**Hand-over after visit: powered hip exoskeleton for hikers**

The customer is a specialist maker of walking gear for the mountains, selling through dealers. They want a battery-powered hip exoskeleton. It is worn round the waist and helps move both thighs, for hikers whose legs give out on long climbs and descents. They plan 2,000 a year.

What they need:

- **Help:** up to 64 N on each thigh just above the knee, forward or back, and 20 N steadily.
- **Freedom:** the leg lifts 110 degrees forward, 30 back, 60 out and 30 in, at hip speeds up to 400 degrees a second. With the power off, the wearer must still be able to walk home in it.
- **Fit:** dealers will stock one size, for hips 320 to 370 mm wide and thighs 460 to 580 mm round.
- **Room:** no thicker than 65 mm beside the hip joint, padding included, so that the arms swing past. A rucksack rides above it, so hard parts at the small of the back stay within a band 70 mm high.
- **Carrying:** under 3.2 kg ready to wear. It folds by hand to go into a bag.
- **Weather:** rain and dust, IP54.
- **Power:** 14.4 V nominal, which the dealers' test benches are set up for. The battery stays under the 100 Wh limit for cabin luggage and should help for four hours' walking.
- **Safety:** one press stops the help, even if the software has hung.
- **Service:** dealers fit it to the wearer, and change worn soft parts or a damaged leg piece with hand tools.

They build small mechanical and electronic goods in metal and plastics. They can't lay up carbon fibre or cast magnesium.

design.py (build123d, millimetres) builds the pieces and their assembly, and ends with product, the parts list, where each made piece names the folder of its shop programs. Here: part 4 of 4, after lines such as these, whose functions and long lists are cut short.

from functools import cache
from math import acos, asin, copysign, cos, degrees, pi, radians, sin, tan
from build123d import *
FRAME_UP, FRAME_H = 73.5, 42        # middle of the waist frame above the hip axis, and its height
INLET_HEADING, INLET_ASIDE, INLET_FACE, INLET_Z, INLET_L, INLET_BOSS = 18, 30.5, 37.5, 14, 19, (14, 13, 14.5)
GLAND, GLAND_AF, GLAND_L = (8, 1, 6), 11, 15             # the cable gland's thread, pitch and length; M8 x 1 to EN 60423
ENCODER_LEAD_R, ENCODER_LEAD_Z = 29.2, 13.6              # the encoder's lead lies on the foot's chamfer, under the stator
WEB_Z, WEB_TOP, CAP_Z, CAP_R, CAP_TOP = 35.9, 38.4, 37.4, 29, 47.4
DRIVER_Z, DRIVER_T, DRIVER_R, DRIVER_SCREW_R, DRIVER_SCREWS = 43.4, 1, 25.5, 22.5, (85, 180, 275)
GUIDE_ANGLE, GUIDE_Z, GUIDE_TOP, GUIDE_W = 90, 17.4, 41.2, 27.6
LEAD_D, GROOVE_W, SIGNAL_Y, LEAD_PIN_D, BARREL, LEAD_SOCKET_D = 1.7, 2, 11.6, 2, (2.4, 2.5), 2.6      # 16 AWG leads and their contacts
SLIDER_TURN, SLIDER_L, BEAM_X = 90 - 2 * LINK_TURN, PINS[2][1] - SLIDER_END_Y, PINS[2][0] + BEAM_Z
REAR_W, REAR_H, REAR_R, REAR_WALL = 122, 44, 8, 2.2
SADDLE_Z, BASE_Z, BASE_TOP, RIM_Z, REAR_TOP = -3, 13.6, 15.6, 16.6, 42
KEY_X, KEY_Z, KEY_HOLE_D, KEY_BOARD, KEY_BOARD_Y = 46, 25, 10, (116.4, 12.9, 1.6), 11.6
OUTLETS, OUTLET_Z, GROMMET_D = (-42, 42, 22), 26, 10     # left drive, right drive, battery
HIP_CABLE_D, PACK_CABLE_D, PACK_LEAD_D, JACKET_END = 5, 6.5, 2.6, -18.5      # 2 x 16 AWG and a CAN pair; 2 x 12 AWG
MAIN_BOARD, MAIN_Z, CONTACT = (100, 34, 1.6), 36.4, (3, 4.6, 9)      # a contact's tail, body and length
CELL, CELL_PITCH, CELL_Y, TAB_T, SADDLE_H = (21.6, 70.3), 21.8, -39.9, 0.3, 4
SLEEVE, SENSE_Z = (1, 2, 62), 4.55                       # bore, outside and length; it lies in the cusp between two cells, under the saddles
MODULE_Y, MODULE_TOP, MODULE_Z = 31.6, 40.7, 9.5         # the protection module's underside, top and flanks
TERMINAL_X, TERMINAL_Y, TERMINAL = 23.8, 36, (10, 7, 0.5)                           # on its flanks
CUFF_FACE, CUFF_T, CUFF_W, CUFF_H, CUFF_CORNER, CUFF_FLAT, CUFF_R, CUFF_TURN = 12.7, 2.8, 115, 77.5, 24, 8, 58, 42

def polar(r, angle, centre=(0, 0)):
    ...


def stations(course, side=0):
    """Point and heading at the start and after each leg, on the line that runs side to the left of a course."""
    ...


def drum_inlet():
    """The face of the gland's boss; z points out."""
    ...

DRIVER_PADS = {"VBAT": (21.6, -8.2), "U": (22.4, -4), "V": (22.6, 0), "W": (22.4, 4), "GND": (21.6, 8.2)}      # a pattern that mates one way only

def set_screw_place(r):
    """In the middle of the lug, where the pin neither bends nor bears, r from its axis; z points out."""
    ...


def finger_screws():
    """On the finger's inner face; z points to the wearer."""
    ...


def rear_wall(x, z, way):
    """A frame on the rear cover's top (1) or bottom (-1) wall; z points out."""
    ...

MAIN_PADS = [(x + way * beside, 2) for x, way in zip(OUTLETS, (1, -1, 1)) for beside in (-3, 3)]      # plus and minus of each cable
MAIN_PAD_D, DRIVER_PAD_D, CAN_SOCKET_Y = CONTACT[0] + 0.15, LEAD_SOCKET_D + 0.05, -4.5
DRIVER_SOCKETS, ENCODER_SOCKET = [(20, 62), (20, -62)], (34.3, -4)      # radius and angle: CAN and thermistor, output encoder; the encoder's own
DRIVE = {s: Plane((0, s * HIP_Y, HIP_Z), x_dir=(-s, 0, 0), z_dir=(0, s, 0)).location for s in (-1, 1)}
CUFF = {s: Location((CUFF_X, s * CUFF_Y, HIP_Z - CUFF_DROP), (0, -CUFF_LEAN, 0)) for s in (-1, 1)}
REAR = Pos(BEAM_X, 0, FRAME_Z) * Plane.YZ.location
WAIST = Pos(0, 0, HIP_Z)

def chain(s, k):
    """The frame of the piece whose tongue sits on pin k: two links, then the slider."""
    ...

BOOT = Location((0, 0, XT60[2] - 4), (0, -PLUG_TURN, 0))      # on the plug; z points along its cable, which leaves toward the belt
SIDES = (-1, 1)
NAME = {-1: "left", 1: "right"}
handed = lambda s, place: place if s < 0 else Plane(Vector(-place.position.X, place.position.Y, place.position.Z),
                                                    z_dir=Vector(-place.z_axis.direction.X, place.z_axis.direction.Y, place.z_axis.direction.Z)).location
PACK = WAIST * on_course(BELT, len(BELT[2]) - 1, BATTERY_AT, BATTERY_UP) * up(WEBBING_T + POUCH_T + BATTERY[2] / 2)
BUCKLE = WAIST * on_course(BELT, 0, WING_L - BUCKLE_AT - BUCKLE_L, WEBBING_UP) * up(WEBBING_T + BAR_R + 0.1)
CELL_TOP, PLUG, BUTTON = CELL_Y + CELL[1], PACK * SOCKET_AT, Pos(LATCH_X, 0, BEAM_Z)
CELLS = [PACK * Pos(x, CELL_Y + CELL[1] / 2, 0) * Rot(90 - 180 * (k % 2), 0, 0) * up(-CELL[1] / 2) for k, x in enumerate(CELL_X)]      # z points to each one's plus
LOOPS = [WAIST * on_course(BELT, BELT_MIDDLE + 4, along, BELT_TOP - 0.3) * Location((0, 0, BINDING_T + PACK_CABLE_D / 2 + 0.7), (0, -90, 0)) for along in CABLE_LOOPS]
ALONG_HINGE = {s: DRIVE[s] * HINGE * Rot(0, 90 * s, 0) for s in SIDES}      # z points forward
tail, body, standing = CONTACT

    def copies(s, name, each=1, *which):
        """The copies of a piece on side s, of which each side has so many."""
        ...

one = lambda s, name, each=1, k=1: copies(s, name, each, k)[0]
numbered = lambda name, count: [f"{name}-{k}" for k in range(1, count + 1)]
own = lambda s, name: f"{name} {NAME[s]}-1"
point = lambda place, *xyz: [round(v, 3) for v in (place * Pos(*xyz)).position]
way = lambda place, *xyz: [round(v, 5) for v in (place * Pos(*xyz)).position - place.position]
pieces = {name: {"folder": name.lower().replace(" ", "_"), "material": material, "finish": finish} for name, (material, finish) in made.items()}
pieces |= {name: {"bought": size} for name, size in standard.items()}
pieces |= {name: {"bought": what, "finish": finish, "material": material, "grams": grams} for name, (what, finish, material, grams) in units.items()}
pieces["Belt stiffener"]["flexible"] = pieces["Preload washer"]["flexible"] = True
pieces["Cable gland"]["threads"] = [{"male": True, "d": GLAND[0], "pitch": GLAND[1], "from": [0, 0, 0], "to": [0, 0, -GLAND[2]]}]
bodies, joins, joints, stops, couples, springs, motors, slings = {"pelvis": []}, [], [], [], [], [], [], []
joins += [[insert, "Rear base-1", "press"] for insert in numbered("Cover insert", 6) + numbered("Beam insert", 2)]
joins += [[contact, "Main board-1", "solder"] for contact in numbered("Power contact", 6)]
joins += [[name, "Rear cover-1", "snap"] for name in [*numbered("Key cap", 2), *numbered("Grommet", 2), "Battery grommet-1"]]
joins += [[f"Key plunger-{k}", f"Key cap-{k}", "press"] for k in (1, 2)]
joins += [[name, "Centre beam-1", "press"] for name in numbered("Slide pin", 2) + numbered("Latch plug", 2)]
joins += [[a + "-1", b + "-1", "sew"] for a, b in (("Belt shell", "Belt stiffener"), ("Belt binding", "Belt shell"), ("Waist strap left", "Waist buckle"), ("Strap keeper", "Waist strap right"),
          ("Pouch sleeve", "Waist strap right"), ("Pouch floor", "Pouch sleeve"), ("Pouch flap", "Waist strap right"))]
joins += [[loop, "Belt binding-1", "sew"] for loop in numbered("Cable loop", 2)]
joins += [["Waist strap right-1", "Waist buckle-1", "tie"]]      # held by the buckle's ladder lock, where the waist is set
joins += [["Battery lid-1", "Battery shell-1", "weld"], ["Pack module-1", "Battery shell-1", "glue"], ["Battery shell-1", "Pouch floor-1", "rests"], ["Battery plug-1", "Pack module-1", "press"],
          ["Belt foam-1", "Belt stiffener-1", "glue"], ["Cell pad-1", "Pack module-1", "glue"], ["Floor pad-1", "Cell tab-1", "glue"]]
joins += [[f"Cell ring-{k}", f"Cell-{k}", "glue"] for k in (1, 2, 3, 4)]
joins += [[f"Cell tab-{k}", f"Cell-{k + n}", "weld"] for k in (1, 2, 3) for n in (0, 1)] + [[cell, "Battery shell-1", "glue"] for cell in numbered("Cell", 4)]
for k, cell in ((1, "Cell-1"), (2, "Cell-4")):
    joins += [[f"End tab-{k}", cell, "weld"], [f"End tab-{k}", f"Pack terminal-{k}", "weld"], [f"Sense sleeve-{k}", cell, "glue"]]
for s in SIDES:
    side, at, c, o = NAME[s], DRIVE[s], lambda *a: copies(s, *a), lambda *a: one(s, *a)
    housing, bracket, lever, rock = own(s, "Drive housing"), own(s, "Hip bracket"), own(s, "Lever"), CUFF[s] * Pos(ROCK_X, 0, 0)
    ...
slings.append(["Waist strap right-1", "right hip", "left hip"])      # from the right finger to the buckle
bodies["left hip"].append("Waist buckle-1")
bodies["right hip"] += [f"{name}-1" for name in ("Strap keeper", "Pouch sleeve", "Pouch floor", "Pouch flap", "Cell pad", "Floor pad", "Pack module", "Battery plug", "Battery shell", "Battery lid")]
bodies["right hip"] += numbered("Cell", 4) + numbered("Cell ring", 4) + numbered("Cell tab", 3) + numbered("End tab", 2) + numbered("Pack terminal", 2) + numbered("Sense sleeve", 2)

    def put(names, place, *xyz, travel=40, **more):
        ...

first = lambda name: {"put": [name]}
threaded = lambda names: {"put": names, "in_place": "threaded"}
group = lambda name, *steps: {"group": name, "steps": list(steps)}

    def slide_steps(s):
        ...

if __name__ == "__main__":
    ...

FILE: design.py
    def side_steps(s):
        """Links, drive and leg of one side."""
        side, at, c, o = NAME[s], DRIVE[s], lambda *a: copies(s, *a), lambda *a: one(s, *a)
        outboard, inboard = (lambda names, **more: put(names, at, 0, 0, 1, **more)), (lambda names, **more: put(names, at, 0, 0, -1, **more))
        cuff, inlet = CUFF[s], at * handed(s, drum_inlet())
        planets = lambda stage: [step for k in (1, 2, 3) for step in (group(f"{side} {stage.lower()} wheel {k}", first(o(f"{stage} planet", 3, k)), outboard(c(f"{stage} planet bush", 3, k))),
                                                                      outboard(f"@{side} {stage.lower()} wheel {k}"))]
        return [
            put(c("Frame link", 2, 2), chain(s, 1), -1, 0, 0), put(c("Frame pin", 3, 3), WAIST, 0, 0, 1, travel=50),
            put(c("Frame link", 2, 1), chain(s, 0), -1, 0, 0), put(c("Frame pin", 3, 2), WAIST, 0, 0, 1, travel=50),
            group(f"{side} drive",
                  first(own(s, "Drive housing")), inboard(c("Stop pin", 2)), put(c("Cable gland"), inlet, 0, 0, 1),
                  outboard(c("Encoder board")), outboard(c("Encoder screw", 2)),
                  group(f"{side} reducer",
                        first(o("Stator carrier")), inboard(c("Thrust ring")), inboard(c("Ring gear")), outboard(c("Stator")),
                        group(f"{side} first stage", first(o("First carrier")), inboard(c("First planet pin", 3)), inboard(c("Second sun")), *planets("First")),
                        inboard(f"@{side} first stage"),
                        group(f"{side} second stage", first(o("Output hub")), inboard(c("Tail bearing outer") + c("Tail bearing inner")),
                              *[inboard(c("Output bearing outer", 2, k) + c("Output bearing inner", 2, k)) for k in (2, 1)], inboard(c("Second planet pin", 3)),
                              inboard(c("Hub dowel", 2)), outboard(c("Thrust plate")), *planets("Second")),
                        inboard(f"@{side} second stage")),
                  outboard(f"@{side} reducer"), inboard(c("Carrier screw", 6)), inboard(c("Lip seal")),
                  group(f"{side} rotor", first(o("Rotor bell")), inboard(c("Rotor shaft")), inboard(c("Rotor ring")),
                        outboard(c("Rotor bearing outer") + c("Rotor bearing inner")), outboard(c("Rotor magnet"))),
                  outboard(f"@{side} rotor"), outboard(c("Lead guide")), outboard(c("Guide screw", 2)), outboard(c("Lead pin", 5)), outboard(c("Preload washer")),
                  group(f"{side} cover", first(o("Outer cover")), inboard(c("Cover O-ring"))),
                  outboard(f"@{side} cover"), inboard(c("Sealing washer", 4)), inboard(c("Cover screw", 4)),
                  group(f"{side} driver", first(o("Driver board")), inboard(c("Lead socket", 5))),
                  outboard(c("Driver spacer", 3)), outboard(f"@{side} driver"), outboard(c("Driver screw", 3)), outboard(c("Drive cap")),
                  group(f"{side} arm", first(o("Output arm")), outboard(c("Output magnet")),
                        *[{"put": c("Hinge bush", 2, k), "path": [way(at, -7.5 * x, 0, 0), way(at, 0, -20, 0)]} for k, x in ((1, 1), (2, -1))]),
                  inboard(f"@{side} arm"), inboard(c("Arm screw", 6)), inboard(c("Inner cover")), inboard(c("Inner cover screw", 2)),
                  inboard(own(s, "Hip bracket")), inboard(c("Neck screw", 3))),
            put(f"@{side} drive", WAIST, -1, 0, 0), put(c("Frame pin", 3, 1), WAIST, 0, 0, 1, travel=50),
            group(f"{side} leg",
                  first(own(s, "Lever")),
                  group(f"{side} rail", first(o("Cuff rail")), put(c("Cuff swivel"), cuff, 1, 0, 0), put(c("Swivel washer"), cuff, -1, 0, 0), put(c("Swivel screw"), cuff, -1, 0, 0)),
                  put(f"@{side} rail", cuff, 1, 0, 0), put(c("Rail screw", 2), cuff, 1, 0, 0), put(c("Cuff shell"), cuff, 1, 0, 0),
                  put(c("Cuff pin", 2, 1), cuff, 0, 0, 1), put(c("Cuff pin", 2, 2), cuff, 0, 0, -1), put(c("Cuff liner"), cuff, 1, 0, 0),
                  put(c("Thigh buckle", 2), cuff, 1, 0, 0), threaded(c("Strap loop", 2)), threaded(c("Thigh strap", 2)),
                  put(c("Thigh pad cover"), WAIST, 1, 0, 0), put(c("Thigh pad foam"), WAIST, 0, 0, 1, travel=100)),
            put(f"@{side} leg", WAIST, 0, 0, -1), put(c("Hinge pin"), WAIST, -1, 0, 0), put(c("Hinge clip"), ALONG_HINGE[s], -1, 0, 0, travel=10),
            put(c("Hinge set screw"), at * set_screw_place(0), 0, 0, 1, travel=10),
        ]

    front = lambda names, **more: put(names, REAR, 0, 0, -1, **more)
    key = REAR * rear_wall(KEY_X, KEY_Z, 1)
    order = [
        first("Centre beam-1"), *slide_steps(-1), *slide_steps(1),
        group("rear base", first("Rear base-1"), front(numbered("Beam insert", 2)), put(numbered("Cover insert", 6), REAR, 0, 0, 1)),
        put("@rear base", REAR, 0, 0, 1), front(numbered("Beam screw", 2)),
        *side_steps(-1), *side_steps(1),
        group("rear cover",
              first("Rear cover-1"), put(numbered("Key cap", 2), REAR, 0, 1, 0), put([*numbered("Grommet", 2), "Battery grommet-1"], REAR, 0, -1, 0),
              group("main board", first("Main board-1"), front(numbered("Power contact", 6))), front("@main board"), front(numbered("Main board screw", 4)),
              {"put": numbered("Key plunger", 2), "path": [way(key, 0, 0, -10), way(REAR, 0, 0, -30)]}, front("Key board-1")),
        put("Rear gasket-1", REAR, 0, 0, 1), put("@rear cover", REAR, 0, 0, 1), put(numbered("Rear washer", 6), REAR, 0, 0, 1), put(numbered("Rear screw", 6), REAR, 0, 0, 1),
        group("belt", first("Belt shell-1"), *[put(f"Belt {layer}-1", WAIST, 0, 0, 1, travel=100) for layer in ("stiffener", "foam", "binding")], put(numbered("Cable loop", 2), WAIST, 0, 1, 0),
              put("Waist buckle-1", BUCKLE, 0, 0, 1), threaded(["Waist strap left-1", "Waist strap right-1"]), threaded(["Strap keeper-1"]),
              put("Pouch sleeve-1", PACK, 0, 0, 1), put("Pouch floor-1", PACK, 0, -1, 0)),
        put("@belt", WAIST, 0, 0, 1, travel=100), front(numbered("Belt screw", 4)),
        *[put(copies(s, name, 2), DRIVE[s] * handed(s, finger_screws()[0]), 0, 0, 1) for s in SIDES for name in ("Finger washer", "Finger screw")],
        group("battery", first("Battery shell-1"),
              *[group(f"cell {k}", first(f"Cell-{k}"), put(f"Cell ring-{k}", place, 0, 0, 1)) for k, place in enumerate(CELLS, 1)],
              group("core", first("@cell 1"), put("Cell tab-1", PACK, 0, -1, 0), put("@cell 2", PACK, 0, 1, 0, travel=80), put("Cell tab-2", PACK, 0, 1, 0), put("@cell 3", PACK, 0, 0, 1),
                    put("Cell tab-3", PACK, 0, -1, 0), put("@cell 4", PACK, 0, 0, 1), put(numbered("End tab", 2), PACK, 0, 1, 0),
                    put("Sense sleeve-1", PACK, 0, 0, -1), put("Sense sleeve-2", PACK, 0, 0, 1), put("Floor pad-1", PACK, 0, -1, 0),
                    group("module", {"put": ["Pack module-1", *numbered("Pack terminal", 2)]}, put("Cell pad-1", PACK, 0, -1, 0)), put("@module", PACK, 0, 1, 0)),
              put("@core", PACK, 0, 0, 1), put("Battery lid-1", PACK, 0, 0, 1), put("Battery plug-1", PLUG, 0, 0, 1)),
        put("@battery", WAIST, 0, 0, 1, travel=90), put("Pouch flap-1", WAIST, 0, 0, 1, travel=60),
    ]

    # ------------------------------------------------------------ electrics
    # Rails: the pack (4S, 14.4 V, 72 Wh, 45 A peak) reaches its protection module and 40 A fuse by two welded end tabs (2.6 mm2) and three sense leads.
    # Cells, tabs and module are joined and tested as one core before it is laid in the shell.
    # Its 12 AWG cable (3.3 mm2: 13 A/mm2 at peak, 5 at rated load) feeds the main board's switch, and from there a 20 A fuse for each drive.
    # The power key, or a watchdog 0.2 s after the processor hangs, opens that switch through a latch, which only the mode key sets again.
    # Each driver brakes ahead of the hip stops by its own encoder. A 5 ms watchdog, fed only by the loop that reads it, shuts the bridge's gates if that loop hangs.
    # What the motors give back charges the pack. If the pack refuses it, a chopper on the main board takes it from 18 V on,
    # until the drivers brake into their windings; a suppressor diode takes the spikes, under the 30 V that the drivers bear.
    # 3.3 V, 2 A, is made on each of the main and driver boards, and 9 V for the gates on each driver. The key lead brings the keys and lamps to the main board.
    # Each hip cable (16 AWG, 14.4 V, 22 A peak, and a CAN pair) runs unbroken from 60 A contacts and a CAN plug on the main board, through its drive's gland,
    # to 30 A pins and a CAN plug on the driver; both ends of the bus are clocked by crystals. The driver's bridge feeds the motor's three phases (16 AWG, 8 A rated, 22 A peak)
    # and measures each; it reads the rotor's magnet itself, and the winding's thermistor and the output encoder by their leads.
    # On the driver the CAN pair and the thermistor share a five-way JST SH plug, and the encoder has a four-way one, so the two can't be swapped.
    # A hip cable stays with its drive: it is put through the gland and crimped before the lead guide goes in.
    # The three outer cables are put through the rear cover's grommets and plugged before it is shut. A tie behind each takes the pull
    def cable(d, finish, *runs):
        """Each run is a body, a frame, and points with their directions in that frame."""
        return {"d": d, "finish": finish, "through": [[body, point(place, *at), way(place, *Vector(*toward).normalized())] for body, place, stops in runs for at, toward in stops]}

    def from_rear_unit(y, heading, r, turn):
        """Out of a grommet, down to the level toward a heading, and round a bight, which pays out when the frame is widened."""
        outlet, top, half = (BEAM_X + OUTLET_Z, y), FRAME_UP - REAR_H / 2 - 1, sin(pi / 4)
        down = [((*outlet, z), (0, 0, -1)) for z in (FRAME_UP + JACKET_END, top)] + [((*polar(r - r * half, heading, outlet), top - r * half), (*polar(1, heading), -1))]
        return "pelvis", WAIST, down + [((*at, top - r), (*polar(1, toward), 0)) for at, toward in stations((polar(r, heading, outlet), heading, [(r, turn / 4)] * 4))]

    def beside(y, *stops):
        """Points (radius, height, slope) in a plane y beside the lead guide's middle."""
        out = lambda r: (r ** 2 - y ** 2) ** 0.5
        return [((out(r), y, z), (cos(radians(slope)) * r / out(r), 0, sin(radians(slope)))) for r, z, slope in stops]

    def in_groove(y):
        return beside(y, (37.4, 18.4, 90), (37.3, 27.8, 90), (34, 32.7, 158), (27.2, 34.8, 166))

    def to_pin(net):
        x, y = DRIVER_PADS[net]
        return [*in_groove(-y), ((x, -y, GUIDE_TOP - 1), (0, 0, 1))]

    def to_socket(k):
        r, angle = DRIVER_SOCKETS[k]
        toward = -angle / abs(angle)
        return [*in_groove(SIGNAL_Y * toward), ((*polar(25.5, 31 * toward), WEB_TOP - 0.8), (-0.5, 0.4 * toward, 1)),
                ((*polar(r, -angle - 9 * toward), DRIVER_Z - 1.6), (*polar(1, 90 * toward - angle), 0))]

    def from_inlet(s, aside, z):
        """Where a core leaves the hip cable's jacket, in the lead guide's frame."""
        turn = INLET_HEADING - GUIDE_ANGLE
        (x, y), (u, v) = polar(INLET_ASIDE + aside, turn + 90, polar(INLET_FACE - GLAND[2] - 1.2, turn)), polar(-1, turn)
        return [((x, -s * y, z), (u, -s * v, 0))]

    cables = []
    for s in SIDES:
        hip, wires = f"{NAME[s]} hip", DRIVE[s] * Rot(0, 0, GUIDE_ANGLE)
        cables.append(cable(HIP_CABLE_D, "black rubber", from_rear_unit(s * OUTLETS[1], s * 235, 16, -s * 148),
                            (hip, WAIST, [((86, s * 100, 37), (0, s, 0.1)), ((72, s * 150, 45), (-0.6, s * 0.8, 0.1))]),
                            (hip, DRIVE[s] * handed(s, drum_inlet()), [((0, 0, z), (0, 0, -1)) for z in (GLAND_L, -GLAND[2] - 1)])))
        cables.append(cable(0.8, "yellow rubber", ("pelvis", REAR, [((s * OUTLETS[1], -CAN_SOCKET_Y, MAIN_Z - 6), (0, 0, -1)), ((s * OUTLETS[1], 0, 24), (0, -1, 0)), ((s * OUTLETS[1], JACKET_END, OUTLET_Z - 1.2), (0, -1, 0))])))
        # The supply core of the far groove, and in the right drive the CAN pair, pass on the floor, under the phase leads.
        near = from_inlet(s, 1.1, INLET_Z - 0.6) + [((37.5, s * 13.6, 13), (-0.2, -s, 0))]
        far = from_inlet(s, -0.8, INLET_Z - 1.2) + [((35.3, s * 9, 11), (-0.1, -s, -0.12)), ((35.6, -s * 0.8, 10.8), (0.1, -s, 0))]
        bus = from_inlet(s, -1.2, INLET_Z + 0.9) + ([((35.6, -14.6, 15.4), (-0.1, 1, 0.1))] if s < 0 else
                                                    [((33.6, 6, 10.8), (-0.1, -1, -0.15)), ((34, -6, 10.4), (0.15, -1, 0)), ((35.4, -SIGNAL_Y, 15.8), (0.1, 0, 1))])
        from_stator = lambda y: beside(y, (28.5, 14.8, -45), (32.1, 13.2, 0))
        # The encoder's lead is bedded in silicone on the stator carrier's foot before that goes in, and passes inside the stop pins' lugs, away from the rotor
        on_foot = [(ENCODER_LEAD_R, angle, ENCODER_LEAD_Z) for angle in (145, 105, 65, 25)]
        from_encoder = [((*polar(r, angle), z), (*polar(1, angle - 90), 0)) for r, angle, z in ((ENCODER_SOCKET[0], 174.5 + ENCODER_SOCKET[1], 12.4), *on_foot)]
        from_encoder += beside(9.6, (31.6, ENCODER_LEAD_Z, 0)) + [((34.8, 10.6, 15.2), (0.5, 0.45, 0.75))]
        cables += [cable(d, f"{colour} rubber", (hip, wires, stops)) for d, colour, stops in (
            (LEAD_D, "red", (far if s < 0 else near) + to_pin("VBAT")), (LEAD_D, "black", (near if s < 0 else far) + to_pin("GND")),
            (0.8, "yellow", bus + to_socket(0)), *((LEAD_D, "blue", from_stator(-DRIVER_PADS[phase][1]) + to_pin(phase)) for phase in "UVW"),
            (0.6, "white", beside(-SIGNAL_Y, (29.6, 16, -5), (34.8, 15.8, 0)) + to_socket(0)), (0.9, "grey", from_encoder + to_socket(1)))]
    # The battery's cable sweeps round the frame's corner, rises beside the belt where the two links meet, and runs forward through two loops on the belt's edge, inboard of the lever's sweep.
    cables.append(cable(PACK_CABLE_D, "black rubber", from_rear_unit(OUTLETS[2], 75, 22, 15),
                        ("pelvis", WAIST, [*(((*polar(24, angle, (100, 118)), 28.5), (*polar(1, angle + 90), 0)) for angle in (0, 50, 100)), ((69, 135, 36.5), (-1, -0.2, 1)),
                                           ((60.5, 134, 77), (-0.05, 0.08, 1)), ((42, 145, 102), (-1, 0.5, 0.25))]),
                        *[("pelvis", place, [((0, 0, 0), (0, 0, -1))]) for place in LOOPS],
                        ("right hip", WAIST, [((-42, 151, 98), (-1, -0.2, -0.08))]), ("right hip", PLUG * BOOT, [((0, 0, 9), (0, 0, -1))])))
    for k, (x, y) in enumerate(MAIN_PADS):
        outlet, d = OUTLETS[k // 2], PACK_LEAD_D if k > 3 else LEAD_D
        cables.append(cable(d, ("red rubber", "black rubber")[k % 2], ("pelvis", REAR, [
            ((x, -y - body / 2, MAIN_Z - MAIN_BOARD[2] - standing + 1.5), (0, -1, 0)), ((outlet + copysign(d / 2, x - outlet), JACKET_END, OUTLET_Z), (0, -1, 0))])))
    cables.append(cable(1.2, "grey rubber", ("pelvis", REAR, [((0, KEY_BOARD_Y - 2.9, RIM_Z + KEY_BOARD[1] / 2), (0, -1, 0)), ((0, 4, MAIN_Z - 6.2), (0, 0, 1))])))
    # The sense leads are soldered to their tabs before these are welded on, and end on pads on the module's flanks.
    to_pad = lambda x, side: [((x, y, side * (MODULE_Z + 0.4)), (0, 1, 0)) for y in (MODULE_Y - 0.2, TERMINAL_Y)]
    for s in SIDES:
        in_sleeve = [((s * CELL_PITCH, y, s * SENSE_Z), (0, 1, 0)) for y in (CELL_Y, CELL_Y + 2 + SLEEVE[2])]
        cables.append(cable(0.8, "white rubber", ("right hip", PACK, in_sleeve + to_pad(s * CELL_PITCH, s))))
    cables.append(cable(0.8, "white rubber", ("right hip", PACK, [((0, CELL_TOP, -4.4), (0, -1, -0.45)), ((0, CELL_TOP - 1.9, -7), (0, 0, -1)), *to_pad(0, -1)])))

    stride = lambda left, right, seconds=0.6, **more: {"move": {"left hip": left, "right hip": right, **more}, "seconds": seconds}
    product = {
        "name": "ExoStride C Pro hip exoskeleton",
        "yearly": 2000,
        "pieces": pieces, "bodies": bodies, "joins": joins, "joints": joints, "stops": stops, "couples": couples, "springs": springs, "slings": slings,
        "drives": motors, "cables": cables, "order": order,
        "tolerances": {"together": [["Slider", "Slider plate"]]},      # the six dowels' holes, with the plate screwed on, before the slider goes on the beam
        "stands": False, "mounted": ["Belt foam-1"],      # worn: the wearer's waist holds it
        "show": [stride(32, -20), stride(-20, 32, 0.8), stride(45, -25, 0.8), stride(-25, 45, 0.8), stride(95, -10, 1), stride(0, 0, 0.8),
                 {"move": {"left side hinge": 25, "right side hinge": 25, "left cuff swivel": 10, "right cuff swivel": -10}, "seconds": 0.7},
                 {"move": {"left side hinge": 0, "right side hinge": 0, "left cuff swivel": 0, "right cuff swivel": 0}, "seconds": 0.7}],
        "tools": [{"on": one(s, "Cuff shell"), "at": point(CUFF[s], CUFF_FACE, 0, 0), "payload_kg": 2} for s in SIDES],      # it carries nothing to the ground; this is its steady lift on a thigh
        "spec": {"grams": 2740, "volts": 14.4, "ip": 54, "loads": [{"on": one(s, "Cuff shell"), "newtons": 64, "way": way(CUFF[s], -1, 0, 0)} for s in SIDES]},
    }
